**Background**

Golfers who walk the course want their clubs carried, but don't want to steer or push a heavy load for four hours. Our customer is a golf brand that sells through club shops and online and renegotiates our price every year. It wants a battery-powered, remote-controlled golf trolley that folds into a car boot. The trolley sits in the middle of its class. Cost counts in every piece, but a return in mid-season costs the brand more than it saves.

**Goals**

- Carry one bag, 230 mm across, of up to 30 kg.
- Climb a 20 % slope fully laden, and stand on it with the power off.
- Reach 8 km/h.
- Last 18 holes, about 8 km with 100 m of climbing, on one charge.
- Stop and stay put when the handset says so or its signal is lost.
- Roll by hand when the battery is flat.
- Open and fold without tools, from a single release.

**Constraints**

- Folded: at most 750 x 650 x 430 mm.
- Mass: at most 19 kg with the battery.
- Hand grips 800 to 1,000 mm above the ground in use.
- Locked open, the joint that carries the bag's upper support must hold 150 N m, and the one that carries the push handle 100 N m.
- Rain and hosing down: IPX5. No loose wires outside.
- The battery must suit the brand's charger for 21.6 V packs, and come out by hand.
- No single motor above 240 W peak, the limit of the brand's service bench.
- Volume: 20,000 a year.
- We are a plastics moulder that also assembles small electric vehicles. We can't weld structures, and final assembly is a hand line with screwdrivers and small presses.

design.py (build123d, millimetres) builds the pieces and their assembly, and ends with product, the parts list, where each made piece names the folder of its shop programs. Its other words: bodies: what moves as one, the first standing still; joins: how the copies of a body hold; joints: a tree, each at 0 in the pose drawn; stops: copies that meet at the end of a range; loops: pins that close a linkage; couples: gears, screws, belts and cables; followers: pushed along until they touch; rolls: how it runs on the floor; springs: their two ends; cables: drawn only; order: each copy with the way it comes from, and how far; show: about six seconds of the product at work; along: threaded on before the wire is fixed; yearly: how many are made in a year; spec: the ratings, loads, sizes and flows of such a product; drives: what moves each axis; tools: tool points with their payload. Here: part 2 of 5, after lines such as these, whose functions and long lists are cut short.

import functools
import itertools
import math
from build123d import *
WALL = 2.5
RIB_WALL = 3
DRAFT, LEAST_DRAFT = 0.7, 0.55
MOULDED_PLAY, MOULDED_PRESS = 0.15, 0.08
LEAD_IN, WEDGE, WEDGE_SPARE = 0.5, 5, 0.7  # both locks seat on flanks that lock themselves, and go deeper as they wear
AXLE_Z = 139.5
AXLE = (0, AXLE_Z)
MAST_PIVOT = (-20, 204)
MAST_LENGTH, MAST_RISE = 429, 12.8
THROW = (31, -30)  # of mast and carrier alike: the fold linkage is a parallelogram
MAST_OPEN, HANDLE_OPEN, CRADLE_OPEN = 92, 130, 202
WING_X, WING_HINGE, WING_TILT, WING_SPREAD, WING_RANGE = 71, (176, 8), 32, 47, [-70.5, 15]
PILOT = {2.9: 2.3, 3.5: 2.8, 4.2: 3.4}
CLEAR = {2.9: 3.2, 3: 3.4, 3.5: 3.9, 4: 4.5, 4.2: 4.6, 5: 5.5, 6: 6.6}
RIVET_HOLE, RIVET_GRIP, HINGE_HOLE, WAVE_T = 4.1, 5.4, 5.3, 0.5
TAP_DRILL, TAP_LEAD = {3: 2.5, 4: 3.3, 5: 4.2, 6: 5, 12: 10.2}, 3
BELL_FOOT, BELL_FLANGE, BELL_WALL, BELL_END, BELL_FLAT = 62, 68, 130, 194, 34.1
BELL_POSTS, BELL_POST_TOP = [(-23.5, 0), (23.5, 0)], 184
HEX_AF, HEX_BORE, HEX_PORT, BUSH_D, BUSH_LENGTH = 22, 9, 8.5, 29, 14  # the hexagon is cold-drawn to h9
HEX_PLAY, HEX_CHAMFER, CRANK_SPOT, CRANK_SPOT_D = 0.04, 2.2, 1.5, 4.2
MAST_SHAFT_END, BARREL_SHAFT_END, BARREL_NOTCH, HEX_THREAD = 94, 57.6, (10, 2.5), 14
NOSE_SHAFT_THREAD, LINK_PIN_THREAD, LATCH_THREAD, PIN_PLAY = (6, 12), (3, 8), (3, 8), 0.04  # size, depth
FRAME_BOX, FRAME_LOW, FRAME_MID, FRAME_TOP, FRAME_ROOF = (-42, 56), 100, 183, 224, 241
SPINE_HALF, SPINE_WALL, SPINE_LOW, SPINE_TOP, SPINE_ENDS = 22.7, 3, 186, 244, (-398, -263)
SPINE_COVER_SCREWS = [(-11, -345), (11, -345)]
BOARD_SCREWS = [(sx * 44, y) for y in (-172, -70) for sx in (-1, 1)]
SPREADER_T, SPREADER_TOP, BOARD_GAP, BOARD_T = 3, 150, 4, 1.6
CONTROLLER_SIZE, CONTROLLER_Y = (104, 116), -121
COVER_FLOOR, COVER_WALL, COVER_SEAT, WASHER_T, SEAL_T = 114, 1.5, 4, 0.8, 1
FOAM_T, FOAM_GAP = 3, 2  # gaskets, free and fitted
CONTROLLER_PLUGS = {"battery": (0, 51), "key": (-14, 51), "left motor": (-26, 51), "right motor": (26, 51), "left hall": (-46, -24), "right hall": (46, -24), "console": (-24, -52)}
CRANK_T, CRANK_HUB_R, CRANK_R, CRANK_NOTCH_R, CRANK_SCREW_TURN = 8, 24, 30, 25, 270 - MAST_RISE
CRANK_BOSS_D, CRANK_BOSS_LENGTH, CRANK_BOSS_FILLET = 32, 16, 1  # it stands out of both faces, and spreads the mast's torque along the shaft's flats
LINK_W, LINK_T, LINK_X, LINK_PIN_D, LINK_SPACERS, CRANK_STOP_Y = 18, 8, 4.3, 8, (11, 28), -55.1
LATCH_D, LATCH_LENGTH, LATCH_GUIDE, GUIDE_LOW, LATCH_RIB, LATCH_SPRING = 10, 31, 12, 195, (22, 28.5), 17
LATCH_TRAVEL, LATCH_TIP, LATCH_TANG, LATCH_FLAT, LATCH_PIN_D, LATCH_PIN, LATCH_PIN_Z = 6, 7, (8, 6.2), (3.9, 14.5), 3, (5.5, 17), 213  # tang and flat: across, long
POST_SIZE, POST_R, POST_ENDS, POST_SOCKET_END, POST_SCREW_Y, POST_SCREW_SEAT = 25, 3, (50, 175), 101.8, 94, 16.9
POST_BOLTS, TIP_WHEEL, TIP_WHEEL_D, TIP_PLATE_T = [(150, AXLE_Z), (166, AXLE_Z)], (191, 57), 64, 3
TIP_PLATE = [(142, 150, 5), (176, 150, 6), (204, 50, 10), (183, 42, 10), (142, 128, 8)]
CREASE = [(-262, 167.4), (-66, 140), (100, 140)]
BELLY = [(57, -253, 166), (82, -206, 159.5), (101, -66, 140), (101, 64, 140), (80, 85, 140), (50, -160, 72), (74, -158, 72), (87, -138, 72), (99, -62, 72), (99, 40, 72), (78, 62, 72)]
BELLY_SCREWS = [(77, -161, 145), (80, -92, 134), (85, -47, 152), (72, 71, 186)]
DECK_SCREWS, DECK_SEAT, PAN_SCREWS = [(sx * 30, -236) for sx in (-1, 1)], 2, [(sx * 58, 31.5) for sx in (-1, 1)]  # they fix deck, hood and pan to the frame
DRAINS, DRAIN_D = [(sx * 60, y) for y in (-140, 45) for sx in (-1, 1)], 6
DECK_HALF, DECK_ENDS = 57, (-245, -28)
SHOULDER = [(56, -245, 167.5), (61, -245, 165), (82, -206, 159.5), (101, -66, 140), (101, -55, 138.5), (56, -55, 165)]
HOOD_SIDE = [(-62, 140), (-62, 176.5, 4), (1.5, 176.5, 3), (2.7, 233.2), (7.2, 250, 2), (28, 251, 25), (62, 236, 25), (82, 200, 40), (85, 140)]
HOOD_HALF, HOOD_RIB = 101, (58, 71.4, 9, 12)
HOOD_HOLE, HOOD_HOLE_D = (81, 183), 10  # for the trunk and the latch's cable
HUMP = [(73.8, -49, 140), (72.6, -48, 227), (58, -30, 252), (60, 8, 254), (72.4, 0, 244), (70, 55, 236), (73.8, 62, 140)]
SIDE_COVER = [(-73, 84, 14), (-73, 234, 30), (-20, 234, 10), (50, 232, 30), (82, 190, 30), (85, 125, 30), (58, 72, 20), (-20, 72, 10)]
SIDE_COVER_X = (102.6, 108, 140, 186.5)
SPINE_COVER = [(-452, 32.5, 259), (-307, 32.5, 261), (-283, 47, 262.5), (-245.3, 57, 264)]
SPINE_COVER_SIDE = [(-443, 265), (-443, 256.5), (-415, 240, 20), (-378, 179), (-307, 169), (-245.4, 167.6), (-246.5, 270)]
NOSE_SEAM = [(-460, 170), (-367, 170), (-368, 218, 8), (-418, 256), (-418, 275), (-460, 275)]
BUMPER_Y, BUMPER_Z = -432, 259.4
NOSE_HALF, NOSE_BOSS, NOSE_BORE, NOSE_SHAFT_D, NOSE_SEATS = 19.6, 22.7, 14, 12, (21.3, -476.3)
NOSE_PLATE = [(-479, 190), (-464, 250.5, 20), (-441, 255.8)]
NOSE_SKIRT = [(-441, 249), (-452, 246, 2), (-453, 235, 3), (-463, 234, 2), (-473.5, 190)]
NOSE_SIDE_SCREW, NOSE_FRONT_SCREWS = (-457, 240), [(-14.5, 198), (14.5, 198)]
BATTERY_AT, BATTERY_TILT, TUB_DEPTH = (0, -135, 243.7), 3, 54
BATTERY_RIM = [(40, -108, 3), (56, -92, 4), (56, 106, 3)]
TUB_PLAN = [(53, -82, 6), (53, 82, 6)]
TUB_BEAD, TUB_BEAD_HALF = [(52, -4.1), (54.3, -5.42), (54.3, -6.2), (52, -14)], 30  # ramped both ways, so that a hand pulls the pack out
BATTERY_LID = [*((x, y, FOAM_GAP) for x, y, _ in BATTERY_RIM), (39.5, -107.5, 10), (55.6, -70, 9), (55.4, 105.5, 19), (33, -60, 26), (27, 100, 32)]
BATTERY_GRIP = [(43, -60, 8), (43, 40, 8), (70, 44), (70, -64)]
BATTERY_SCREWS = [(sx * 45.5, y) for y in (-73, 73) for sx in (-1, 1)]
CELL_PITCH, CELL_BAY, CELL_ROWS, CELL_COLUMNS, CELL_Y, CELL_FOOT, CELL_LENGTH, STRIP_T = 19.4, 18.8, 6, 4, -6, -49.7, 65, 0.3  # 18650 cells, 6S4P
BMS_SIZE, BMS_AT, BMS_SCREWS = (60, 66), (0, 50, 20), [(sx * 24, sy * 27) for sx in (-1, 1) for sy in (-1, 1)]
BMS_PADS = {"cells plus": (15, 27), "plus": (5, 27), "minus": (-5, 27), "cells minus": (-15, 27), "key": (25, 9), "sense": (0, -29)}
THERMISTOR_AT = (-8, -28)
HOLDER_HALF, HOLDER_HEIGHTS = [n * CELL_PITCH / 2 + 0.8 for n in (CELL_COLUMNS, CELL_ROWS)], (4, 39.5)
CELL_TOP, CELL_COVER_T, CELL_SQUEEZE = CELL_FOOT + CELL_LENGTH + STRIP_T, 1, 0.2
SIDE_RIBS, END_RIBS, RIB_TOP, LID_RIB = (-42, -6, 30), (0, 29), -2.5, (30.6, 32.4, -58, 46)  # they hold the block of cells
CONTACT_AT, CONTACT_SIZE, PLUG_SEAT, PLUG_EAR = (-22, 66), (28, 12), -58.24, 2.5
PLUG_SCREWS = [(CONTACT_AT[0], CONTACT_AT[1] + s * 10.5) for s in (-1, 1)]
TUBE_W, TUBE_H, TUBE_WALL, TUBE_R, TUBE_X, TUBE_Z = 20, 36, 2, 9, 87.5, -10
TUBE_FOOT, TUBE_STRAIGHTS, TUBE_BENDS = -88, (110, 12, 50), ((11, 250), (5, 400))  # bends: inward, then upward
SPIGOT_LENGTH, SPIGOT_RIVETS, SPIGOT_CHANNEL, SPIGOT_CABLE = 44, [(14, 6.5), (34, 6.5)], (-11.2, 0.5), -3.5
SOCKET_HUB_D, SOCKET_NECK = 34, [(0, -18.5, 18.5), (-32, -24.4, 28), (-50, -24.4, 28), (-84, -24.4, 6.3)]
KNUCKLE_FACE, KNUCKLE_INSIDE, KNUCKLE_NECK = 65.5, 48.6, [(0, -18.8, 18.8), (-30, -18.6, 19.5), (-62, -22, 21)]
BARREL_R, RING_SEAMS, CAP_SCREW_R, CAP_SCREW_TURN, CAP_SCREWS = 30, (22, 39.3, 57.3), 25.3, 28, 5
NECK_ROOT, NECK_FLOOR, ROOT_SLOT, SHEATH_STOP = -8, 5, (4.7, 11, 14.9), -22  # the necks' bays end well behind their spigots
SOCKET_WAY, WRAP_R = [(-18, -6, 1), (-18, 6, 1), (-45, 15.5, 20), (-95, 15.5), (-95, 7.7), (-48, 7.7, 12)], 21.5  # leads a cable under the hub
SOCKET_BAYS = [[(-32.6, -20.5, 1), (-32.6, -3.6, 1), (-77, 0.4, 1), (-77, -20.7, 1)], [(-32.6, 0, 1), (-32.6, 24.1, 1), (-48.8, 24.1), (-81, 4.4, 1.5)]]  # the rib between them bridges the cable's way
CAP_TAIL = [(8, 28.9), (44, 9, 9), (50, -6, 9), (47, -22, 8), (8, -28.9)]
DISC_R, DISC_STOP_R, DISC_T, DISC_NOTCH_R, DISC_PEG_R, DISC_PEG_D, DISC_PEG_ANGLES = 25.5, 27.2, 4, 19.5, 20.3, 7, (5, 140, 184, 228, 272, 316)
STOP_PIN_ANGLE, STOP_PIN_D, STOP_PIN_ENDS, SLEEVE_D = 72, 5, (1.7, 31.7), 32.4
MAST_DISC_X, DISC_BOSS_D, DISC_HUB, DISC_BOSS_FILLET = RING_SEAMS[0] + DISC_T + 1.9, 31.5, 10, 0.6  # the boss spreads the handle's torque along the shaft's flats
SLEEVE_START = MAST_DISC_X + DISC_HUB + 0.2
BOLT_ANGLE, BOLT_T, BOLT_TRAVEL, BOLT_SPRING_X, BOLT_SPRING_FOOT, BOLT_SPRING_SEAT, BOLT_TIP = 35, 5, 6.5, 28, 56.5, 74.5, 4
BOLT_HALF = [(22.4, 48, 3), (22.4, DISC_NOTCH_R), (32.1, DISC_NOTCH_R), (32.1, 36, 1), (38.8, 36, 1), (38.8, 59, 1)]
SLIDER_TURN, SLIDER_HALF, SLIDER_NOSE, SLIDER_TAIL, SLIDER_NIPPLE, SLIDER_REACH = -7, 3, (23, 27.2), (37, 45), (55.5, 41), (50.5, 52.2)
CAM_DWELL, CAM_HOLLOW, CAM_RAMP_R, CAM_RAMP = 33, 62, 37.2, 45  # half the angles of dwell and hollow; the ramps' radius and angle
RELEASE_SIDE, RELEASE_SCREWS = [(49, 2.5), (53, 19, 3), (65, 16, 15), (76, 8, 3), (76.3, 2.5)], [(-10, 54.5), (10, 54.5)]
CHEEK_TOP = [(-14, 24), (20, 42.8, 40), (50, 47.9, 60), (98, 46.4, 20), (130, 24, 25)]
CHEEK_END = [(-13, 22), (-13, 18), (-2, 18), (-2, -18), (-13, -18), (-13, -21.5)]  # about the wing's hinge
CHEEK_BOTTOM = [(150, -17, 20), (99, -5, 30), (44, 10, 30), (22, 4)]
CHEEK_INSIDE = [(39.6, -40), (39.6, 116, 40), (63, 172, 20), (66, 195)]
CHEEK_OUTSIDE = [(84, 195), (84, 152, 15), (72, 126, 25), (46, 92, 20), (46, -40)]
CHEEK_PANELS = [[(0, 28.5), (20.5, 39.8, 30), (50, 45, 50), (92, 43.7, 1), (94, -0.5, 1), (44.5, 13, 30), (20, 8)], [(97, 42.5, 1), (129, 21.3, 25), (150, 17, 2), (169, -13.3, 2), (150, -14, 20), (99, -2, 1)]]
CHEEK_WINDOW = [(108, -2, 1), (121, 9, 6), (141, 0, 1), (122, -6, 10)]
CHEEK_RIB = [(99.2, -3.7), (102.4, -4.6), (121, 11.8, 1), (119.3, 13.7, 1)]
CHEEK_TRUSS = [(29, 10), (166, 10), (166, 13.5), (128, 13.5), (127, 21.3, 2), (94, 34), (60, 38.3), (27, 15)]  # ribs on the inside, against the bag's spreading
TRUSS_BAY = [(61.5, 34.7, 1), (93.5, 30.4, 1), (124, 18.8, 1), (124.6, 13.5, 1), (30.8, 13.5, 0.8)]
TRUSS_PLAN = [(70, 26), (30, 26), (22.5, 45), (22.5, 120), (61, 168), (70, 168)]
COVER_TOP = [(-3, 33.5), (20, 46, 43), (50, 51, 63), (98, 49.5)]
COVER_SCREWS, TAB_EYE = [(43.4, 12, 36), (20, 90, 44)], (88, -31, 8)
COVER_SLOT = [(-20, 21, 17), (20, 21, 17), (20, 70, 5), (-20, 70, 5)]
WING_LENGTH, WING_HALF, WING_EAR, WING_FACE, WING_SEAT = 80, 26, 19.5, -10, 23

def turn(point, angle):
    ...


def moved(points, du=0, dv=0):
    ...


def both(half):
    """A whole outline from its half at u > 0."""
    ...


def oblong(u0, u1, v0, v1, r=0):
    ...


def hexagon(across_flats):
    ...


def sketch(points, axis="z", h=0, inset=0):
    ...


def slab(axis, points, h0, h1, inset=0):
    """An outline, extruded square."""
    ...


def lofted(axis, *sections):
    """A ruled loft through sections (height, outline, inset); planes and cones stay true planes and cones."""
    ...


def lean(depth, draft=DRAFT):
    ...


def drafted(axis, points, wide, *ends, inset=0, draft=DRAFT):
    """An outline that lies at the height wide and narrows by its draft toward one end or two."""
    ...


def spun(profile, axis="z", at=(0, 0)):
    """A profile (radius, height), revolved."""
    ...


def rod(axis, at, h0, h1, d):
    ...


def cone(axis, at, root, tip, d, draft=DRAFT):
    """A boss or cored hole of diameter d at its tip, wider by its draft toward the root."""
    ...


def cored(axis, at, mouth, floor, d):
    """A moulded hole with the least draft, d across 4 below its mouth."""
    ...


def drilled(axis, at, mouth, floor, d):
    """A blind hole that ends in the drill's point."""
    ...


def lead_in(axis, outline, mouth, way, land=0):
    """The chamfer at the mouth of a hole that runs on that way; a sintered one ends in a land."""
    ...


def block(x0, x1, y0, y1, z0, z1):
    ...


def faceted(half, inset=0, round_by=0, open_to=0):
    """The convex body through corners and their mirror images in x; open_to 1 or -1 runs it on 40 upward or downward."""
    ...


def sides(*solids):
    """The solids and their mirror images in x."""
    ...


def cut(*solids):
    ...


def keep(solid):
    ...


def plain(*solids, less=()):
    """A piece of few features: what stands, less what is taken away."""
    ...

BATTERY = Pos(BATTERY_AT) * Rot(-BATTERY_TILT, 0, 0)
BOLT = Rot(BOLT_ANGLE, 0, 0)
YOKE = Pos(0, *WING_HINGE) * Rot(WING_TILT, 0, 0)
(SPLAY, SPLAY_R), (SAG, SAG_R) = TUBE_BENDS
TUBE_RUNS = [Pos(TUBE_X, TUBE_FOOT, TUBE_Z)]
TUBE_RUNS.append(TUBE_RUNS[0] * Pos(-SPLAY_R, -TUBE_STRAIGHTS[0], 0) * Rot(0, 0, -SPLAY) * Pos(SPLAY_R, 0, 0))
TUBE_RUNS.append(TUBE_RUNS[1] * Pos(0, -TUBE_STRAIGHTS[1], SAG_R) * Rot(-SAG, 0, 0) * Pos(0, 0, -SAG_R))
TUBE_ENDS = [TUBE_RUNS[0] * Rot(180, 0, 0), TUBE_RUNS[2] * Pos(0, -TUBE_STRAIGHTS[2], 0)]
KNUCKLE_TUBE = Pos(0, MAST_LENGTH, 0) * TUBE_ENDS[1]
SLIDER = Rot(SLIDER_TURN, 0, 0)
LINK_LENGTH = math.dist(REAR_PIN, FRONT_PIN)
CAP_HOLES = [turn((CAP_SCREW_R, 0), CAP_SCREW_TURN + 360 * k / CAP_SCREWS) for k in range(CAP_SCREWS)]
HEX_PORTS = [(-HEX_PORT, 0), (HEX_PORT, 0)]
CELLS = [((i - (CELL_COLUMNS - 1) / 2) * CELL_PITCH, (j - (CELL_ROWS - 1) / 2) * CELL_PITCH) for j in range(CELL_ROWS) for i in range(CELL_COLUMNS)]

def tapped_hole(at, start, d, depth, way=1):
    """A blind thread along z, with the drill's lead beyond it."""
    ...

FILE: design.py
def hex_shaft(end):
    """A length of the hollow hexagon profile, with both screw ports tapped M4 at each end."""
    ports = [spun([(0, -end), (2, -end), (2, HEX_THREAD - end), (TAP_DRILL[4] / 2, HEX_THREAD - end), (TAP_DRILL[4] / 2, end - HEX_THREAD), (2, end - HEX_THREAD), (2, end), (0, end)], "x", p) for p in HEX_PORTS]
    r = HEX_AF / 2 - 0.3
    with BuildPart() as shaft:
        add(slab("x", hexagon(HEX_AF), -end, end))
        cut(*sides(spun([(r, end), (r + HEX_CHAMFER, end), (r + HEX_CHAMFER, end - HEX_CHAMFER)], "x")))
        cut(rod("x", (0, 0), -end, end, HEX_BORE), *ports)
    return shaft.part


def make_mast_shaft():
    """The crank's set screw seats in either spot, and so centres and clocks it."""
    return plain(hex_shaft(MAST_SHAFT_END), less=[drilled("z", (0, 0), s * HEX_AF, s * (HEX_AF / 2 - CRANK_SPOT), CRANK_SPOT_D) for s in (1, -1)])


def make_barrel_shaft():
    width, floor = BARREL_NOTCH
    return plain(hex_shaft(BARREL_SHAFT_END), less=[block(-width / 2, width / 2, -HEX_AF, HEX_AF, floor, HEX_AF)])


def make_hex_bush():
    r, bore = (BUSH_D - MOULDED_PLAY) / 2, hexagon(HEX_AF + 0.34)
    body = spun([(0, -BUSH_LENGTH), (r - 0.5, -BUSH_LENGTH), (r - 0.13, 0.5 - BUSH_LENGTH), (r, 0), (17, 0), (17, 1.5), (0, 1.5)])
    return plain(body, less=[drafted("z", bore, 1.5, -BUSH_LENGTH, draft=LEAST_DRAFT), lead_in("z", bore, 1.5, -1)])


def notch(angle, tip, width):
    """For a wedge of that width at the radius tip."""
    half = lambda r: width / 2 + (r - tip) * math.tan(math.radians(WEDGE))
    floor = tip - WEDGE_SPARE
    return slab("z", [turn(p, angle) for p in ((floor, -half(floor), 0.5), (60, -half(60)), (60, half(60)), (floor, half(floor), 0.5))], -9, 9)


def sized_hexagon(low, high):
    """The hole of a sintered piece on a shaft, with a lead-in at both faces."""
    outline = [turn(p, -MAST_RISE) for p in hexagon(HEX_AF + HEX_PLAY)]
    return [slab("z", outline, low, high), lead_in("z", outline, low, 1, 0.2), lead_in("z", outline, high, -1, 0.2)]


def crank_blank():
    throw, angle = math.hypot(*THROW), math.degrees(math.atan2(THROW[1], THROW[0]))
    sector = rod("z", (0, 0), -CRANK_T / 2, CRANK_T / 2, 2 * CRANK_R) & slab("z", [(0, 0), turn((60, 0), angle), (60, 60), turn((60, 0), MAST_OPEN + 34)], -9, 9)
    with BuildPart() as crank:
        add([rod("z", (0, 0), -CRANK_T / 2, CRANK_T / 2, 2 * CRANK_HUB_R), sector])
        add(slab("z", [turn(p, angle) for p in oblong(0, throw + 8, -8, 8, 7.8)], -CRANK_T / 2, CRANK_T / 2))
        Cylinder(CRANK_BOSS_D / 2, CRANK_BOSS_LENGTH)
        fillet(crank.edges(Select.NEW), CRANK_BOSS_FILLET)
        cut(*sized_hexagon(-CRANK_BOSS_LENGTH / 2, CRANK_BOSS_LENGTH / 2), rod("z", THROW, -9, 9, LINK_PIN_D + 0.2))
        cut(*(notch(a, CRANK_NOTCH_R, LATCH_TIP) for a in (0, MAST_OPEN)))
    return crank.part


def make_mast_crank():
    """Works the fold link, and takes the latch bolt in one notch when folded and in the other when open; a set screw keeps it in the shaft's middle."""
    return plain(crank_blank(), less=[rod("x", (0, 0), 0, CRANK_R, 4).rotate(Axis.Z, CRANK_SCREW_TURN)])


LINK_ENDS = (-LINK_W / 2, LINK_LENGTH + LINK_W / 2)
LINK_HOLES = [(0, 0, LINK_PIN_D + 0.1), (LINK_LENGTH, 0, LINK_PIN_D + 0.1)]


def blank(points, holes, thickness):
    """A flat piece of sheet with round holes (u, v, d)."""
    with BuildPart() as flat:
        extrude(sketch(points), thickness, dir=(0, 0, 1))
        if holes:
            cut(*(rod("z", hole, 0, thickness, hole[2]) for hole in holes))
    return flat.part


def make_fold_link():
    return blank(oblong(*LINK_ENDS, -LINK_W / 2, LINK_W / 2), LINK_HOLES, LINK_T)


def bevels(axis, tip, start, thickness, reach):
    """What is ground off both faces of a wedge that begins at start on the y or z axis."""
    run = (thickness - tip) / 2 / math.tan(math.radians(WEDGE))
    outlines = [[(s * tip / 2, start), (s * thickness / 2, start + run), (s * thickness / 2, start)] for s in (1, -1)]
    return [slab("x", outline if axis == "z" else [p[::-1] for p in outline], -reach, reach) for outline in outlines]


def make_latch_bolt():
    """Its wedge takes up the play in the crank's notch; a pin along its flat keeps it from turning."""
    r, (tang, tang_length), (flat, flat_length) = LATCH_D / 2, LATCH_TANG, LATCH_FLAT
    with BuildPart() as bolt:
        add(spun([(0, 0), (r - LEAD_IN, 0), (r, LEAD_IN), (r, LATCH_LENGTH - LEAD_IN), (r - LEAD_IN, LATCH_LENGTH), (0, LATCH_LENGTH)]))
        cut(tapped_hole((0, 0), LATCH_LENGTH, *LATCH_THREAD, -1), block(flat, LATCH_D, -LATCH_D, LATCH_D, 0, flat_length))
        cut(*(block(-LATCH_D, LATCH_D, *sorted((s * tang / 2, s * LATCH_D)), 0, tang_length) for s in (1, -1)))
        cut(*bevels("z", LATCH_TIP, 0, tang, LATCH_D))
    return bolt.part


BOARD_Z = SPREADER_TOP - SPREADER_T - BOARD_GAP
SPREADER_OUTLINE, SPREADER_RIM = oblong(-57, 57, -63, 63, 6), 3.5
CONTROLLER_HOLES = [(x, y - CONTROLLER_Y) for x, y in BOARD_SCREWS]
SPREADER_HOLES = [(*p, CLEAR[4]) for p in CONTROLLER_HOLES]
LEAD_PITCH, PHASE_PITCH, GROMMETS = 5, 5.4, {5: (3, 8), 8: (5, 12)}  # hole: bore, outside; each bore is 12 to 25 % under its lead, and so grips and seals it
LEAD_HOLES = [*((s * LEAD_PITCH, CONTROLLER_PLUGS["battery"][1], 5) for s in (1, -1)), *((-x, y, 8 if "motor" in name else 5) for name, (x, y) in CONTROLLER_PLUGS.items() if name != "battery")]
GAP_PAD_OUTLINE = oblong(-38, 38, 6, 40, 3)
TIP_PLATE_HOLES = [*((*p, CLEAR[5]) for p in POST_BOLTS), (*TIP_WHEEL, 8.2)]


def make_heat_spreader():
    return blank(SPREADER_OUTLINE, SPREADER_HOLES, SPREADER_T)


def make_gap_pad():
    return blank(GAP_PAD_OUTLINE, [], BOARD_GAP)


def bare_board(size, holes, d):
    return blank(oblong(-size[0] / 2, size[0] / 2, -size[1] / 2, size[1] / 2), [(*p, d) for p in holes], BOARD_T)


def make_controller_board():
    (x, y), motors = CONTROLLER_PLUGS["battery"], (CONTROLLER_PLUGS["left motor"], CONTROLLER_PLUGS["right motor"])
    leads = [*((x + s * LEAD_PITCH, y, 3) for s in (1, -1)), *((u + k * PHASE_PITCH, v, 2.15) for u, v in motors for k in (-1, 0, 1))]
    return plain(bare_board(CONTROLLER_SIZE, CONTROLLER_HOLES, 4.3), less=[rod("z", hole, 0, BOARD_T, hole[2]) for hole in leads])


def gasket(outline, width):
    return plain(slab("z", outline, 0, FOAM_T), less=[slab("z", outline, 0, FOAM_T, inset=width)])


def make_controller_gasket():
    return gasket(SPREADER_OUTLINE, SPREADER_RIM)


def make_controller_cover():
    """Shuts the board in under its heat spreader; the board's screws draw it home, and each lead is a pigtail, threaded through its grommet on the bench, with its plug outside."""
    rim, seat_top = SPREADER_TOP - SPREADER_T - FOAM_GAP, BOARD_Z - BOARD_T
    wall = SPREADER_RIM - COVER_WALL

    def corners(top, grow):
        plans = [oblong(x - 5.2, 80, *sorted((y - math.copysign(5.2, y), 2 * y)), 5) for x, y in CONTROLLER_HOLES if x > 0]
        return sides(*(drafted("z", plan, COVER_FLOOR - 1, top, inset=-0.3 - grow) for plan in plans))

    with BuildPart() as cover:
        add([slab("z", SPREADER_OUTLINE, rim - 2, rim), drafted("z", SPREADER_OUTLINE, rim, COVER_FLOOR, inset=wall)])
        cut(drafted("z", SPREADER_OUTLINE, rim, COVER_FLOOR + COVER_WALL, inset=SPREADER_RIM).cut(*corners(seat_top, COVER_WALL)), *corners(seat_top - COVER_SEAT, 0))
        cut(*(rod("z", p, COVER_FLOOR, seat_top, CLEAR[4]) for p in CONTROLLER_HOLES), *(rod("z", hole, COVER_FLOOR, COVER_FLOOR + COVER_WALL, hole[2]) for hole in LEAD_HOLES))
    return cover.part


def make_anti_tip_post():
    """A screw through the frame's socket fixes it; its lock nut is only run snug, as the socket has play."""
    half = POST_SIZE / 2
    section = oblong(-half, half, AXLE_Z - half, AXLE_Z + half, POST_R)
    holes = [*(rod("x", p, -20, 20, CLEAR[5]) for p in POST_BOLTS), rod("z", (0, POST_SCREW_Y), 100, 180, CLEAR[5])]
    return plain(slab("y", section, *POST_ENDS), less=[slab("y", section, *POST_ENDS, inset=TUBE_WALL), *holes])


def make_anti_tip_plate():
    return blank(TIP_PLATE, TIP_PLATE_HOLES, TIP_PLATE_T)


# ---- Chassis covers
def below_crease():
    return slab("x", [*CREASE, (100, 20), (-262, 20)], -150, 150)


def post_opening():
    return drafted("z", oblong(-17.8, 17.8, 70, 100), AXLE_Z + 0.5, AXLE_Z - 18, AXLE_Z + 18)


def make_belly_pan():
    outside = faceted(BELLY, round_by=WALL, open_to=1)
    with BuildPart() as pan:
        add(outside)
        cut(faceted(BELLY, WALL, open_to=1))
        keep(below_crease())
        wells = [*BELLY_SCREWS, *((x, y, FRAME_LOW) for x, y in PAN_SCREWS if x > 0)]
        add(sides(*(cone("z", p, 60, p[2], 11.4) & faceted(BELLY, WALL / 2, open_to=1) for p in wells)))
        cut(*sides(*(cone("z", p, 60, p[2] - WALL, 7.4) for p in wells), *(rod("z", p, p[2] - 4, p[2], CLEAR[3.5]) for p in wells)))
        cut(*sides(rod("x", AXLE, 80, 110, 67.4)), post_opening(), drafted("z", oblong(2, LINK_X + LINK_T + 2.3, -270, -228), 175, 150), *(rod("z", p, 60, 80, DRAIN_D) for p in DRAINS))
    return pan.part


def screw_bosses(screws, top, body):
    """Pairs of bosses that hang from a shell's roof, cored right up to it; body(inset) is the shell's inside."""
    within, hollow = body(WALL / 2), body(WALL)
    add(sides(*(cone("z", p, top, p[2], 7.2) & within for p in screws)))
    cut(*sides(*(cored("z", p, p[2], top, PILOT[3.5]) & hollow for p in screws)))


def make_battery_deck():
    def body(inset):
        walls = drafted("z", oblong(-DECK_HALF - 0.8, DECK_HALF + 0.8, DECK_ENDS[0] - 9, DECK_ENDS[1] + 9), 150, 260, inset=inset, draft=LEAST_DRAFT)
        return [walls & (BATTERY * block(-99, 99, -200, 200, -150, -WALL - inset)), faceted([(x, y + {-245: -9}.get(y, 0), z) for x, y, z in SHOULDER], inset, open_to=-1)]

    with BuildPart() as deck:
        add(body(0))
        cut(*body(WALL))
        keep(slab("x", [(DECK_ENDS[0], 160), (DECK_ENDS[0] - 1.15, 270), (DECK_ENDS[1] - 0.5, 270), (DECK_ENDS[1], 227), (-49.3, 227), (-49.8, 186), (-62.3, 186), (-62.9, 130), (-200, 130)], -150, 150))
        cut(below_crease(), Pos(BATTERY_AT) * drafted("z", both(TUB_PLAN), 9, -15, inset=-0.9, draft=1), drafted("z", oblong(-40, 40, -38, 0), 250, 220))
        screw_bosses(BELLY_SCREWS[:2], 170, lambda inset: faceted(SHOULDER, inset, open_to=-1))
        add([cone("z", p, FRAME_ROOF + 4, FRAME_ROOF, 11.4) for p in DECK_SCREWS])  # their wells lie under the battery's flange
        cut(*(cone("z", p, FRAME_ROOF + 9, FRAME_ROOF + DECK_SEAT, 7.4) for p in DECK_SCREWS), *(rod("z", p, FRAME_ROOF, FRAME_ROOF + DECK_SEAT, CLEAR[3.5]) for p in DECK_SCREWS))
    return deck.part

def hood_moulding():
    def body(inset):
        plan = both([(HOOD_HALF, -90), (HOOD_HALF, 64, 3), (80, 85, 3)])
        side = slab("x", [(-62.5, 120), *HOOD_SIDE[1:-1], (85.5, 120)], -150, 150, inset)
        return [drafted("z", plan, 139, 260, inset=inset) & side, faceted(HUMP, inset, open_to=-1)]

    with BuildPart() as hood:
        add([*body(0), *sides(drafted("z", oblong(*HOOD_RIB, 1), 236, 252))])
        cut(*body(WALL))
        cut(below_crease(), drafted("z", oblong(-DECK_HALF - 2.6, DECK_HALF + 2.6, -80, DECK_ENDS[1] + 2), 139, 280, draft=LEAST_DRAFT))
        screw_bosses(BELLY_SCREWS[2:], 245, lambda inset: body(inset)[0])
        hatch = rod("x", AXLE, 90, 110, 89.2) & block(0, 120, -50, 50, 0, HOOD_SIDE[1][1] - WALL)  # the drive comes out through it, under the side cover
        half = BUSH_D / 2 + 0.75
        slot = slab("x", moved([(-half - 0.5, -45), (half + 0.5, -45), (half, half, half - 0.5), (-half, half, half - 0.5)], *MAST_PIVOT), 60, MAST_SHAFT_END + 2)  # it drops over the mast's shaft
        cut(*sides(hatch, slot), post_opening())
    return hood.part


def make_rear_hood():
    return plain(hood_moulding(), less=sides(rod("y", HOOD_HOLE, -6, 10, HOOD_HOLE_D)))


def make_side_cover():
    """The cheek beside the mast's socket, which flares out over the bearing carrier."""
    rim, edge, waist, end = SIDE_COVER_X
    ring = lambda r: [(*moved([turn((r / math.cos(math.pi / 8), 0), 200 - 45 * k)], *AXLE)[0], r) for k in range(8)]
    with BuildPart() as cover:
        add(lofted("x", (rim, SIDE_COVER, 0), (edge, SIDE_COVER, 1), (waist, ring(46), 0), (end, ring(32), 0)))
        cut(lofted("x", (rim - 1, SIDE_COVER, 2.3), (edge - 2.2, SIDE_COVER, 3), (waist - 2, ring(46), 2.2), (BELL_POST_TOP, ring(32), 2)))
        cut(rod("x", AXLE, waist, end, 36), *(rod("x", (u, AXLE_Z + v), BELL_POST_TOP - 1, end, CLEAR[3.5]) for u, v in BELL_POSTS))
    return cover.part


def make_right_side_cover():
    return mirror(make_side_cover(), Plane.YZ)


@functools.cache
def spine_shell():
    def body(inset):
        section = lambda half, top: both([(half + 0.9, 150), (half - 0.6, top - 9, 4), (half - 10, top, 4)])
        rows = [(y + inset * (k == len(SPINE_COVER) - 1), section(half, top), inset) for k, (y, half, top) in enumerate(SPINE_COVER)]
        return lofted("y", *rows)

    with BuildPart() as shell:
        add(body(0))
        cut(body(WALL))
        keep(slab("x", SPINE_COVER_SIDE, -80, 80))
    return shell.part


def make_spine_cover():
    with BuildPart() as cover:
        add(spine_shell())
        cut(slab("x", NOSE_SEAM, -80, 80, inset=-0.4))
        add([cone("z", p, 259, SPINE_TOP, 7.2) for p in SPINE_COVER_SCREWS])
        cut(*(cored("z", p, SPINE_TOP, SPINE_TOP + 13, PILOT[3.5]) for p in SPINE_COVER_SCREWS))
    return cover.part


def make_nose_cap():
    with BuildPart() as cap:
        add(spine_shell())
        keep(slab("x", NOSE_SEAM, -80, 80))
        add(cone("z", (0, BUMPER_Y), 258, 253.9, 9))
        cut(rod("z", (0, BUMPER_Y), 250, 270, CLEAR[3.5]))
    return cap.part


def make_nose_plate():
    """Wraps the front of the nose block, between the carrier's cheeks."""
    with BuildPart() as plate:
        add(slab("x", [*NOSE_PLATE, *NOSE_SKIRT], -30, 30) & drafted("y", oblong(-22, 22, 150, 300), -440, -482))
        cut(slab("x", [(-477, 187), (-461.9, 248.4, 17.5), (-438, 253.9), (-438, 187)], -30, 30) & drafted("y", oblong(-NOSE_HALF - 0.6, NOSE_HALF + 0.6, 150, 300), -437, -482))
        cut(*sides(rod("x", NOSE_SIDE_SCREW, 15, 30, CLEAR[2.9]), rod("x", NOSE_SIDE_SCREW, NOSE_SEATS[0], 30, 6)), *(rod("y", p, -490, -470, CLEAR[2.9]) for p in NOSE_FRONT_SCREWS), *(rod("y", p, -490, NOSE_SEATS[1], 6) for p in NOSE_FRONT_SCREWS))
    return plate.part


# ---- Battery
def contact_outline():
    return moved(oblong(-CONTACT_SIZE[0] / 2, CONTACT_SIZE[0] / 2, -CONTACT_SIZE[1] / 2, CONTACT_SIZE[1] / 2, 2), *CONTACT_AT)


def holder_ribs():
    """They locate both cell holders on all four sides, and lead them in at the top"""
    def rib(face, at, angle):
        side = [(face, 1 - TUB_DEPTH), (face, RIB_TOP - 1.5), (face + 1, RIB_TOP), (99, RIB_TOP), (99, 1 - TUB_DEPTH)]
        return (slab("y", side, at - 2, at + 2) & drafted("z", oblong(0, 100, at - 1.15, at + 1.15), -TUB_DEPTH, 0, draft=LEAST_DRAFT)).rotate(Axis.Z, angle)

    x, y = (half + 0.05 for half in HOLDER_HALF)
    return [*sides(*(rib(x, at, 0) for at in SIDE_RIBS)), *(rib(y + s * CELL_Y, -s * at, s * 90) for at in END_RIBS for s in (1, -1))]


def make_battery_tub():
    """Hangs by its flange on the deck, and its two beads click under the deck's rim"""
    with BuildPart() as tub:
        add([slab("z", both(BATTERY_RIM), -WALL, 0), drafted("z", both(TUB_PLAN), 0, -TUB_DEPTH), *sides(slab("y", TUB_BEAD, -TUB_BEAD_HALF, TUB_BEAD_HALF))])
        cut(drafted("z", both(TUB_PLAN), 0, WALL - TUB_DEPTH, inset=WALL))
        corners = [drafted("z", oblong(x - 5.4, x + 15, *sorted((y * 0.926, y * 1.3)), 5), 1 - TUB_DEPTH, -6, inset=-0.6) for x, y in BATTERY_SCREWS if x > 0]
        add(sides(*(corner & drafted("z", both(TUB_PLAN), 0, -TUB_DEPTH, inset=1) for corner in corners)))
        cut(*(cone("z", p, -TUB_DEPTH, -6 - WALL, 7) for p in BATTERY_SCREWS), *(rod("z", p, -12, 0, CLEAR[3.5]) for p in BATTERY_SCREWS))
        cut(slab("z", contact_outline(), -TUB_DEPTH, 4 - TUB_DEPTH, inset=-0.1))
        add([rib & drafted("z", both(TUB_PLAN), 0, -TUB_DEPTH, inset=1) for rib in holder_ribs()])
    return tub.part


def make_battery_lid():
    grips = lambda inset: sides(drafted("z", BATTERY_GRIP, 45, 6 + inset, inset=inset - 0.8, draft=1.5))
    with BuildPart() as lid:
        add(faceted(BATTERY_LID, open_to=-1))
        cut(*grips(0))
        cut(faceted(BATTERY_LID, WALL, open_to=-1).cut(*grips(-WALL)), block(-99, 99, -150, 150, -60, BATTERY_LID[0][2]))
        posts = [(p[0] + BMS_AT[0], p[1] + BMS_AT[1]) for p in BMS_SCREWS]
        within = faceted(BATTERY_LID, WALL / 2, open_to=-1)
        add([cone("z", p, 40, BMS_AT[2] + BOARD_T, 6) & within for p in posts])
        add(sides(drafted("z", oblong(*LID_RIB), 40, CELL_TOP + CELL_COVER_T - CELL_SQUEEZE, inset=-0.15, draft=LEAST_DRAFT) & within))  # they clamp the cells between the two rubber sheets
        cut(*(rod("z", p, BMS_AT[2], BMS_AT[2] + 7.2, PILOT[2.9]) for p in posts))
        screw_bosses([(x, y, -6) for x, y in BATTERY_SCREWS if x > 0], 40, lambda inset: faceted(BATTERY_LID, inset, open_to=-1))
    return lid.part


GASKET_WIDTH = 3.2


def make_battery_gasket():
    return gasket(both(BATTERY_RIM), GASKET_WIDTH)


def make_cell_holder():
    """A grid that spaces the cells"""
    x, y = HOLDER_HALF
    between = [(u + CELL_PITCH / 2, v + CELL_PITCH / 2) for u, v in CELLS if u < CELLS[-1][0] and v < CELLS[-1][1]]
    return plain(drafted("z", oblong(-x, x, -y, y, 10), 0, 6), less=[*(rod("z", p, 0, 6, CELL_BAY) for p in CELLS), *(rod("z", p, 0, 6, 6) for p in between)])


def row_y(row):
    return CELL_Y + (row - (CELL_ROWS - 1) / 2) * CELL_PITCH


def strip_outline(rows):
    half = (rows - 1) * CELL_PITCH / 2 + 6
    return oblong(-35, 35, -half, half, 2)


BRIDGE_HOLES = [((k - 1) * CELL_PITCH, 0, 6) for k in range(CELL_COLUMNS - 1)]
END_STRIP_HOLES = [((k - 1) * CELL_PITCH, 0, 3) for k in range(CELL_COLUMNS - 1)]
CELL_PAD_OUTLINE, CELL_PAD_T = moved(oblong(-38, 38, -56, 56, 5), 0, CELL_Y), 1.5
TAPS = [((CELL_PITCH if k > 1 else 0) if k % 2 else 10 - 1.25 * k, row_y(min(max(k - 0.5, 0), CELL_ROWS - 1))) for k in range(CELL_ROWS + 1)]
CELL_COVER_OUTLINE, CELL_COVER_HOLES = moved(oblong(-37, 37, -55, 55, 3), 0, CELL_Y), [*((*p, 5) for p in TAPS), (*THERMISTOR_AT, 13)]


def make_bridge_strip():
    return blank(strip_outline(2), BRIDGE_HOLES, STRIP_T)


def make_end_strip():
    return blank(strip_outline(1), END_STRIP_HOLES, STRIP_T)


def make_cell_pad():
    return blank(CELL_PAD_OUTLINE, [], CELL_PAD_T)


def make_cell_cover():
    """Insulates the top strips from the wires, the board and its screws"""
    return blank(CELL_COVER_OUTLINE, CELL_COVER_HOLES, CELL_COVER_T)


def make_protection_board():
    return plain(bare_board(BMS_SIZE, BMS_SCREWS, 3.2), less=[rod("z", at, 0, BOARD_T, 3) for name, at in BMS_PADS.items() if name not in ("sense", "key")])


def make_battery_socket():
    return plain(slab("z", contact_outline(), -TUB_DEPTH, 14 - TUB_DEPTH), slab("z", contact_outline(), WALL - TUB_DEPTH, 4.5 - TUB_DEPTH, inset=-1.5), less=contact_blades())


def contact_blades():
    return [block(CONTACT_AT[0] + x - 0.5, CONTACT_AT[0] + x + 0.5, CONTACT_AT[1] - 3.5, CONTACT_AT[1] + 3.5, -TUB_DEPTH - 1, 10 - TUB_DEPTH) for x in (-9, 0, 9)]


def make_battery_plug():
    ears = slab("z", moved(oblong(-4, 4, -14.5, 14.5, 3.5), *CONTACT_AT), PLUG_SEAT - PLUG_EAR, PLUG_SEAT)
    return plain(slab("z", contact_outline(), -TUB_DEPTH - 12, -TUB_DEPTH - 0.1), *contact_blades(), ears, less=[rod("z", p, PLUG_SEAT - 9, PLUG_SEAT, CLEAR[3]) for p in PLUG_SCREWS])


# ---- Mast
def tube_section(inset=0):
    return oblong(-TUBE_W / 2 + inset, TUBE_W / 2 - inset, -TUBE_H / 2 + inset, TUBE_H / 2 - inset, TUBE_R - inset)


def make_mast_tube():
    def run(inset):
        section = lambda y: sketch(tube_section(inset), "y", y)
        straights = [frame * slab("y", tube_section(inset), -length, 0) for frame, length in zip(TUBE_RUNS, TUBE_STRAIGHTS)]
        splay = TUBE_RUNS[0] * Solid.revolve(section(-TUBE_STRAIGHTS[0]), SPLAY, Axis((-SPLAY_R, -TUBE_STRAIGHTS[0], 0), (0, 0, -1)))
        sag = TUBE_RUNS[1] * Solid.revolve(section(-TUBE_STRAIGHTS[1]), SAG, Axis((0, -TUBE_STRAIGHTS[1], SAG_R), (-1, 0, 0)))
        return [*straights, splay, sag]

    with BuildPart() as tube:
        add(run(0))
        cut(*run(TUBE_WALL))
        cut(*(hole for end in TUBE_ENDS for hole in rivet_holes(end)))
    return tube.part


def make_right_mast_tube():
    return mirror(make_mast_tube(), Plane.YZ)


def rivet_holes(end):
    return [end * rod("x", p, -TUBE_W, 0, RIVET_HOLE) for p in SPIGOT_RIVETS]


def neck(end, rows):
    """Runs on from a tube's end, slightly proud of it; rows are (along, bottom, top)."""
    half = TUBE_W / 2 + 0.5
    body = lofted("y", *((y, oblong(-half, half, low, high, TUBE_R + 0.5), 0) for y, low, high in reversed(rows)))
    return end * (body & slab("z", [(12, 0), (0, 0), (-12, -2.6), (-12, -99), (12, -99)], -50, 50))


def spigot(end):
    return end * lofted("y", *((y, tube_section(TUBE_WALL + 0.05), inset) for y, inset in ((-5, 0), (SPIGOT_LENGTH - 2, 0), (SPIGOT_LENGTH, 0.8))))


def side_pocket(end, outline, floor, side, inset=0):
    """A pocket along x in a neck or spigot, open outward (side 1) or inward; outline and floor lie in the tube's frame."""
    corners = [(end * Pos(floor, *p[:2])).position for p in outline]
    x = sum(c.X for c in corners) / len(corners)
    walls = drafted("x", [(c.Y, c.Z, *p[2:]) for c, p in zip(corners, outline)], x + side * 30, x - side * 12, inset=inset - lean(30))
    return walls & (end * block(*sorted((floor, side * 40)), -150, 80, -60, 60))


def spigot_pockets(end, channel_end):
    """Room for the rivets' ends, the cable's channel, and two slots that leave the root its flanges and a middle rib"""
    (first, z), (last, _), (low, high), (rib, flange, flare) = *SPIGOT_RIVETS, SPIGOT_CHANNEL, ROOT_SLOT
    slot = lambda near, far, s: [(first - 6, near, 1), (first - 6, far, 1), (0.5, far, 5), (NECK_ROOT + 3, s * flare, 3), (NECK_ROOT - 3, s * flare, 1), (NECK_ROOT - 3, near, 1)]
    inside = [oblong(channel_end, SPIGOT_LENGTH + 9, low, high, 2), slot(rib, flange, 1), slot(high - 1, low + 0.5, -1)]
    return [side_pocket(end, oblong(first - 4, last + 6, z - 3.5, z + 5.1, 2), RIVET_GRIP - TUBE_W / 2, 1), *(side_pocket(end, outline, NECK_FLOOR, -1) for outline in inside)]


def neck_bays(end, bays):
    """Their floors are stepped, to follow the neck's round side"""
    return [side_pocket(end, bay, NECK_FLOOR + deeper, -1, inset) for bay in bays for deeper, inset in ((0, 0), (1.6, 2.5))]


def gripping_hexagon(mouth, floor):
    """It tapers to a press on the shaft, and the end screws draw it home"""
    outline = hexagon(HEX_AF - MOULDED_PRESS + 2 * lean(floor - mouth, LEAST_DRAFT))
    return [drafted("x", outline, mouth, floor, draft=LEAST_DRAFT), lead_in("x", outline, mouth, 1)]


def make_mast_socket():
    foot, r, inner, end = TUBE_ENDS[0], SOCKET_HUB_D / 2, TUBE_X - TUBE_W / 2 - 2.5, MAST_SHAFT_END + RIB_WALL
    with BuildPart() as socket:
        add([neck(foot, SOCKET_NECK), spigot(foot)])
        add([spun([(0, inner), (r, inner), (r + 0.13, TUBE_X), (r, end - 4), (r - 3, end), (0, end)], "x"), cone("x", (0, 0), inner, BELL_FLANGE + 1.6, BUSH_D)])
        bays = [[(NECK_ROOT, -14.5, 2), (NECK_ROOT, 15, 2), (-30, 23.4, 1), (-30, -20.1, 1)], *SOCKET_BAYS]
        cut(*spigot_pockets(foot, -20), side_pocket(foot, SOCKET_WAY, -2, -1), *(room - cone("x", (0, 0), 99, 60, 2 * r - 2.4) for room in neck_bays(foot, bays)))
        cut(*gripping_hexagon(BELL_FLANGE + 1.6, MAST_SHAFT_END))
        cut(*(rod("x", p, MAST_SHAFT_END - 1, end, CLEAR[4]) for p in HEX_PORTS), rod("x", (0, 0), end, end + 3, 28), *rivet_holes(foot))
    return socket.part


def make_right_mast_socket():
    return mirror(make_mast_socket(), Plane.YZ)


def teardrop(h0, h1, inset=0):
    """The barrel's end with its tail over the cable way, widest at h0."""
    return [cone("x", (0, 0), h0, h1, 2 * (BARREL_R - inset - lean(h1 - h0))), drafted("x", CAP_TAIL, h0, h1, inset=inset + 0.1)]


def knuckle_moulding(for_slider=False):
    """The left one passes the trunk; the right one guides the cam slider and stops the Bowden cable's sheath."""
    floor = BARREL_SHAFT_END + 2.7
    bays = [[(NECK_ROOT, -14.5, 2), (NECK_ROOT, 14.5, 2), (-22, 15.4, 1), (-22, -14.8, 1)], [(-24.6, -14.8, 1), (-24.6, 15.5, 1), (-58, 17, 1), (-58, -17.6, 1), (-30, -14.8)]]
    barrel = [cone("x", (0, 0), 80, 40, 2 * BARREL_R + 6), *teardrop(70, BARREL_SHAFT_END, -0.2)]
    with BuildPart() as knuckle:
        add([neck(KNUCKLE_TUBE, KNUCKLE_NECK), spigot(KNUCKLE_TUBE)])
        cut(cone("x", (0, 0), 20, BARREL_SHAFT_END, 2 * BARREL_R + 1), block(0, KNUCKLE_INSIDE, -50, 90, -50, 50), *teardrop(80, KNUCKLE_FACE, -0.4))
        cut(*(room.cut(*barrel) for room in neck_bays(KNUCKLE_TUBE, bays)))
        add([*teardrop(BARREL_SHAFT_END, KNUCKLE_FACE), drafted("x", [(24.6, -21.2), (45, -21), (45, -18.5), (24.6, -18.5)], BARREL_SHAFT_END + 0.5, 52.5, draft=2)])
        add(cone("x", (0, 0), BARREL_SHAFT_END, SLEEVE_START, SLEEVE_D, LEAST_DRAFT))
        cut(*(room.cut(*(cone("x", p, floor - 1, KNUCKLE_FACE + 1, 6) for p in CAP_HOLES)) for room in teardrop(KNUCKLE_FACE, floor, 3)))
        cut(drafted("x", oblong(30 if for_slider else 34, 46, -17, 3, 3), KNUCKLE_FACE + 1, 52), *spigot_pockets(KNUCKLE_TUBE, SHEATH_STOP + 2 if for_slider else -30))
        cut(*gripping_hexagon(SLEEVE_START, BARREL_SHAFT_END))
        if for_slider:
            gap, inner = SLIDER_HALF + MOULDED_PLAY, SLIDER_NOSE[0] - LATCH_TRAVEL - 0.3
            add([SLIDER * drafted("x", oblong(inner - 2, 30, *sorted((s * gap, s * (gap + 2)))), floor - 0.5, KNUCKLE_FACE - 0.1) for s in (1, -1)])
            cut(SLIDER * block(BARREL_SHAFT_END, floor, inner, SLIDER_NOSE[1], -gap, gap))
            cut(side_pocket(KNUCKLE_TUBE, moved(oblong(-30, SHEATH_STOP + 3, -0.7, 0.7), 0, SPIGOT_CABLE), 0, -1))
        else:
            cut(spun([(0, 50), (HEX_BORE / 2, 50), (HEX_BORE / 2, floor - 1), (HEX_BORE / 2 + 0.5, floor), (0, floor)], "x"))
        cut(*(rod("x", p, 50, floor, CLEAR[4]) for p in HEX_PORTS), *(cored("x", p, KNUCKLE_FACE, BARREL_SHAFT_END, PILOT[2.9]) for p in CAP_HOLES))
    return knuckle.part


def make_knuckle():
    return plain(knuckle_moulding(), less=rivet_holes(KNUCKLE_TUBE))


def make_right_knuckle():
    return mirror(plain(knuckle_moulding(True), less=rivet_holes(KNUCKLE_TUBE)), Plane.YZ)


def make_cam_slider():
    """Its nose rides on the cam in the cradle's ring, and its tail pulls the Bowden wire of the mast's latch"""
    (heel, tip), (root, end), (nose, tail), (x, y) = SLIDER_NOSE, SLIDER_TAIL, SLIDER_REACH, SLIDER_NIPPLE
    under, over = BARREL_SHAFT_END + 2.7 + MOULDED_PLAY, KNUCKLE_FACE - MOULDED_PLAY
    side = [(nose, heel), (over, heel), (over, end, 1), (tail, end, 1), (tail, root), (under, root, 0.5), (under, tip + 0.01), (nose, tip + 0.01)]
    with BuildPart() as slider:
        add(slab("z", side, -SLIDER_HALF, SLIDER_HALF))
        cut(block(nose, under, tip - SLIDER_HALF, tip + 1, -SLIDER_HALF, SLIDER_HALF) - rod("x", (tip - SLIDER_HALF, 0), nose, under, 2 * SLIDER_HALF))
        cut(rod("z", SLIDER_NIPPLE, -9, 9, 3.2), block(x - 0.7, x + 0.7, y, end, -9, 9))
        cut(*(drafted("z", [(over - 1.6, heel + 1.6, 0.6), (over - 1.6, end - 1.6, 0.6), (x + 3.4, end - 1.6, 0.6), (x + 3.4, root + 1.6, 0.6), (under + 1.6, root + 1.6, 0.6), (under + 1.6, heel + 1.6, 0.6)], s * SLIDER_HALF, s * 1.2, draft=2) for s in (1, -1)))
    return slider.part


def make_barrel_cap():
    face = KNUCKLE_FACE + 3.4
    with BuildPart() as cap:
        add(drafted("x", CAP_TAIL, KNUCKLE_FACE, face - 0.8, inset=0.3))
        add(spun([(0, KNUCKLE_FACE), (BARREL_R - 0.1, KNUCKLE_FACE), (BARREL_R - 0.2, face, 0.7), (0, face)], "x"))
        cut(*(rod("x", p, KNUCKLE_FACE, face, CLEAR[2.9]) for p in CAP_HOLES), *(rod("x", p, KNUCKLE_FACE + 1.4, face, 5.9) for p in CAP_HOLES))
    return cap.part


def make_right_barrel_cap():
    return mirror(make_barrel_cap(), Plane.YZ)


# ---- Barrel lock and upper cradle
DISC_PEGS = [turn((DISC_PEG_R, 0), a) for a in DISC_PEG_ANGLES]
STOP_PIN = turn((DISC_PEG_R, 0), STOP_PIN_ANGLE)
RING_SCREWS, RING_SEAT = [turn((22.3, 0), a) for a in (120, 350)], RING_SEAMS[1] + 3


def lock_disc(open_angle, *holes, rim=()):
    with BuildPart() as disc:
        add([rod("z", (0, 0), 0, DISC_T, 2 * DISC_R), *rim])
        cut(*holes, *(notch(BOLT_ANGLE + a, DISC_NOTCH_R, BOLT_TIP) for a in (0, open_angle)))
        fillet([e for e in disc.edges().filter_by(Axis.Z) if math.hypot(e.center().X, e.center().Y) > DISC_R - 0.1 and abs(e.center().Y) > 0.1], 0.6)
    return disc.part


def sector(start, end, inner, outer):
    """A part of a ring, between two angles."""
    return Solid.revolve(sketch(oblong(inner, outer, 0, DISC_T), "y").rotate(Axis.Z, start), end - start, Axis.Z)


def make_mast_disc():
    """Keyed to the barrel's shaft by a boss that stands outward. Its high rim stops the cradle's bolt, and its bay the handle's stop pin"""
    start, spare = STOP_PIN_ANGLE, math.degrees(math.asin(STOP_PIN_D / 2 / DISC_PEG_R))
    bay = sector(start - spare, start + HANDLE_OPEN + spare, DISC_PEG_R - 3, 30)
    plate = lock_disc(CRADLE_OPEN, bay, rim=[sector(BOLT_ANGLE + CRADLE_OPEN, BOLT_ANGLE + 360, 20, DISC_STOP_R)])
    with BuildPart() as disc:
        add(plate)
        Cylinder(DISC_BOSS_D / 2, DISC_HUB, align=(Align.CENTER, Align.CENTER, Align.MIN))
        fillet(disc.edges(Select.NEW).filter_by_position(Axis.Z, DISC_T - 0.1, DISC_T + 0.1), DISC_BOSS_FILLET)
        cut(*sized_hexagon(0, DISC_HUB))
    return disc.part


def make_right_mast_disc():
    return mirror(make_mast_disc(), Plane.XY)


def make_handle_disc():
    """Pressed on to the pegs of the handle's hub"""
    return lock_disc(CRADLE_OPEN - HANDLE_OPEN, rod("z", (0, 0), -9, 9, BUSH_D + 0.2), rod("z", STOP_PIN, -9, 9, STOP_PIN_D + 0.2), *(rod("z", p, -9, 9, DISC_PEG_D - 0.12) for p in DISC_PEGS))


def bolt_blank():
    spring_notch = slab("z", oblong(BOLT_SPRING_X - 2.8, BOLT_SPRING_X + 2.8, BOLT_SPRING_FOOT, 70, 0.3), -9, 9)
    return plain(slab("z", both(BOLT_HALF), -BOLT_T / 2, BOLT_T / 2), less=[*sides(spring_notch), *(rod("z", p, -9, 9, CLEAR[2.9]) for p in RELEASE_SCREWS)])


def make_lock_bolt():
    """Its two teeth wedge into all four discs, and lock cradle and handle to the mast at once"""
    return plain(bolt_blank(), less=bevels("y", BOLT_TIP, DISC_NOTCH_R, BOLT_T, 40))


def make_release():
    def body(inset):
        side = [(RELEASE_SIDE[0][0] - 2.3, -7), *RELEASE_SIDE[1:-1], (RELEASE_SIDE[-1][0] + 0.5, -7)]
        return slab("x", side, -30, 30, inset) & drafted("z", oblong(-18, 18, 30, 90), -5, 30, inset=inset, draft=2)

    with BuildPart() as release:
        add(body(0))
        cut(body(WALL), block(-30, 30, 0, 99, -9, BOLT_T / 2))
        add([cone("z", p, 22, BOLT_T / 2, 5.8) & body(1) for p in RELEASE_SCREWS])
        cut(*(cored("z", p, BOLT_T / 2, 22, PILOT[2.9]) & body(WALL) for p in RELEASE_SCREWS))
    return release.part


def make_barrel_ring():
    """Covers the lock discs, and turns with the cradle."""
    start, end, web = RING_SEAMS[0] + 0.3, RING_SEAMS[1], 32.4
    with BuildPart() as ring:
        add(spun([(BARREL_R - 2.4, start), (BARREL_R - 0.1, start, 0.4), (BARREL_R, web), (BARREL_R - 0.07, end, 0.4), (BARREL_R - 2.4, end), (BARREL_R - 2.5, web + WALL), (DISC_BOSS_D / 2 + 0.25, web + WALL), (DISC_BOSS_D / 2 + 0.25, web), (BARREL_R - 2.55, web)], "x"))
        add([cone("x", p, web + 1, end + 0.3, 6) for p in RING_SCREWS])
        cut(*(cored("x", p, end + 0.3, web, PILOT[2.9]) for p in RING_SCREWS))
        cut(BOLT * block(start, web, 20, 40, -BOLT_T / 2 - 0.3, BOLT_T / 2 + 0.3))
    return ring.part


def make_right_barrel_ring():
    return mirror(make_barrel_ring(), Plane.YZ)


def latch_cam():
    """Inside the right cheek's ring: it draws the mast's latch while the cradle is between its two ends"""
    def section(x, wall=0):
        r = SLIDER_NOSE[1] - LATCH_TRAVEL + lean(x - RING_SEAT, LEAST_DRAFT) - lean(SLIDER_REACH[0] - RING_SEAT, LEAST_DRAFT)
        at = lambda u, angle: Vector(x, *turn(u, middle + angle))
        ramp = lambda s, part: at(moved([turn((CAM_RAMP_R + wall, 0), s * part * CAM_RAMP)], r - CAM_RAMP_R)[0], s * CAM_DWELL)
        arcs = [*([ramp(s, part) for part in (0, 0.5, 1)] for s in (1, -1)), [ramp(1, 0), at((r + wall, 0), 0), ramp(-1, 0)], [ramp(1, 1), at((BARREL_R - 1.5 + wall, 0), 0), ramp(-1, 1)]]
        return Wire([Edge.make_three_point_arc(*arc) for arc in (arcs[0][::-1], arcs[2], arcs[1], arcs[3][::-1])])

    middle, end = SLIDER_TURN - MAST_RISE - CRADLE_OPEN / 2, RING_SEAMS[2]
    within = Solid.revolve(sketch([(RING_SEAT, 20), (RING_SEAT, BARREL_R - 2.9), (end, BARREL_R - 2.7), (end, 20)]), 2 * CAM_HOLLOW, Axis.X).rotate(Axis.X, middle - CAM_HOLLOW)
    hollow = Solid.make_loft([section(RING_SEAT - 1, 2.8), section(end + 1, 2.4)], ruled=True) & within
    return Solid.make_loft([section(RING_SEAT - 0.5), section(end - 0.2)], ruled=True) - hollow

def cheek_truss():
    """A loop of ribs from the ring, along the bolt's guide and through the cover's lug, to the wing's hinge"""
    ribs = drafted("x", CHEEK_TRUSS, 66, 20, draft=LEAST_DRAFT) - drafted("x", TRUSS_BAY, 19, 67, inset=-0.45, draft=LEAST_DRAFT)
    return ribs & slab("z", TRUSS_PLAN, -60, 80) & slab("z", [*moved(CHEEK_INSIDE, 1.5), (0, 195), (0, -40)], -60, 80)


def cheek_moulding(with_cam=False):
    """One side of the upper cradle: ring, flange with the bolt's guide, and the arm that carries a wing."""
    inner, end = RING_SEAMS[1] + 0.3, RING_SEAMS[2]
    outline = [*CHEEK_TOP, *moved([turn(p, WING_TILT) for p in CHEEK_END], *WING_HINGE), *CHEEK_BOTTOM]
    guide = lambda s0, s1, n0, n1, x: BOLT * drafted("x", oblong(s0, s1, n0, n1), inner + 1, x)
    eye = moved([(8.5, -4), (8.3, 8.3, 8), (-5, 8.5, 4), (-12.5, 5.5, 0.5), (-12, 2), (-7, -4)], WING_X)
    (x1, y1, z1), (x2, y2, z2) = COVER_SCREWS
    with BuildPart() as cheek:
        add(drafted("x", outline, inner, 86) & slab("z", [*CHEEK_INSIDE, *CHEEK_OUTSIDE], -60, 80))
        hollow = slab("z", [*moved(CHEEK_INSIDE, RIB_WALL), (120, 195), (120, -40)], -60, 80)
        cut(*(drafted("x", panel, 86, inner, inset=-0.5) & hollow for panel in CHEEK_PANELS), drafted("x", CHEEK_WINDOW, 86, inner - 1))
        add(drafted("x", CHEEK_RIB, inner, 48.5) & slab("z", [*moved(CHEEK_INSIDE, 1.5), (120, 195), (120, -40)], -60, 80))
        add([cone("x", (0, 0), inner, end, 2 * BARREL_R - 0.4), YOKE * (slab("z", eye, -30, 30) & drafted("x", oblong(-20, 20, 0.2 - WING_EAR, WING_EAR - 0.2), 58, 81, draft=LEAST_DRAFT))])
        add((YOKE * drafted("x", oblong(-6, 1.5, -17.7, 17.7), 55, 72)) & slab("z", [*CHEEK_INSIDE, *moved(CHEEK_INSIDE[::-1], RIB_WALL)], -60, 80))
        add((YOKE * (drafted("x", oblong(-60, -15, -6.5, -2), 45, 99) & slab("z", [(46, -44.6), (97, -42, 10), (97, -21, 10), (46, -17.7)], -20, 0))) & slab("z", [*moved(CHEEK_INSIDE, 1.5), (120, 195), (120, -40)], -60, 80))
        cut(spun([(19.2, RING_SEAT), (BARREL_R - 2.8, RING_SEAT), (BARREL_R - 2.6, end), (19, end)], "x"), cone("x", (0, 0), end, inner, SLEEVE_D + 0.55, LEAST_DRAFT))
        if with_cam:
            cut(rod("x", (0, 0), SLIDER_REACH[0] - 0.5, end, 40))
            add(latch_cam())
        gap, stop = BOLT_T / 2 + 0.2, BOLT_HALF[-1][1] + BOLT_TRAVEL
        add([guide(31.5, stop + 1, gap, gap + 4.8, 33), guide(31.5, stop + 1, -gap - 4.8, -gap, 33), guide(stop, stop + 3.5, -gap - 4.8, gap + 2, 33)])
        add([guide(BOLT_SPRING_SEAT, BOLT_SPRING_SEAT + 3, -5, 2, 23), guide(62, BOLT_SPRING_SEAT - 2.5, gap, gap + 2, 24), guide(62, BOLT_SPRING_SEAT + 1, -gap - 2.2, -gap, 24)])  # seat and fins of the bolt's spring
        add([drafted("x", oblong(y1 - 3.1, y1 + 3.1, z1 - 11, z1 + 1), inner, x1 + 3.6), drafted("x", oblong(y2 - 3, y2 + 3, z2 - 12, z2), inner + 1, x2 - 4)])
        add(cheek_truss())
        cut(drafted("x", oblong(y1 - 5.5, y1 + 5.5, z1 - 0.05, 60), x1 + 5, inner - 0.1))
        cut(*(rod("x", p, inner, inner + 5, CLEAR[2.9]) for p in RING_SCREWS))
        knuckle = slab("z", moved([(-4, -3.1), (-8.5, 3), (-8.5, 13), (30, 13), (30, -3.1)], WING_X), -30, 30)
        for z0, z1 in ((-16, -7.3), (-4.3, 4.3), (7.3, 16)):
            cut(YOKE * drafted("x", oblong(-14.4, -1, z0, z1), 86, 50) & hollow, YOKE * (drafted("x", oblong(-3, 12, z0, z1), 86, 50) & knuckle))
    return cheek.part


def make_cradle_cheek(with_cam=False):
    crossings = [YOKE * rod("z", (WING_X, 0), -30, 30, HINGE_HOLE), YOKE * rod("z", TAB_EYE, -9, 0, TAB_EYE[2])]
    return plain(cheek_moulding(with_cam), less=[*crossings, *(rod("z", p, p[2] - 9, p[2] + 1, PILOT[2.9]) for p in COVER_SCREWS)])


def make_right_cradle_cheek():
    return mirror(make_cradle_cheek(True), Plane.YZ)


def make_cradle_cover():
    plan = both([(18, 6, 2), (26, -3, 3), (48, -3, 5), (48, 97, 8)])
    with BuildPart() as cover:
        add(slab("x", [*COVER_TOP, *moved(COVER_TOP[::-1], 0, -2.9)], -50, 50) & drafted("z", plan, 30, 55))
        add(sides(*(cone("z", p, 53, p[2], 8.6) & slab("x", [*moved(COVER_TOP, 0, -1), (98, 0), (-3, 0)], -50, 50) for p in COVER_SCREWS)))
        cut(drafted("z", COVER_SLOT, 56, 35), *sides(*(cone("z", p, 56, p[2] + 2, 6) for p in COVER_SCREWS), *(rod("z", p, p[2], p[2] + 3, CLEAR[2.9]) for p in COVER_SCREWS)))
    return cover.part


def pad_bosses(root, floor, face, at):
    """Two bosses that take a pad's pegs; they stand along x."""
    add([cone("x", p, root, face, 7.5) for p in at])
    cut(*(cored("x", p, face, floor, 4) for p in at))
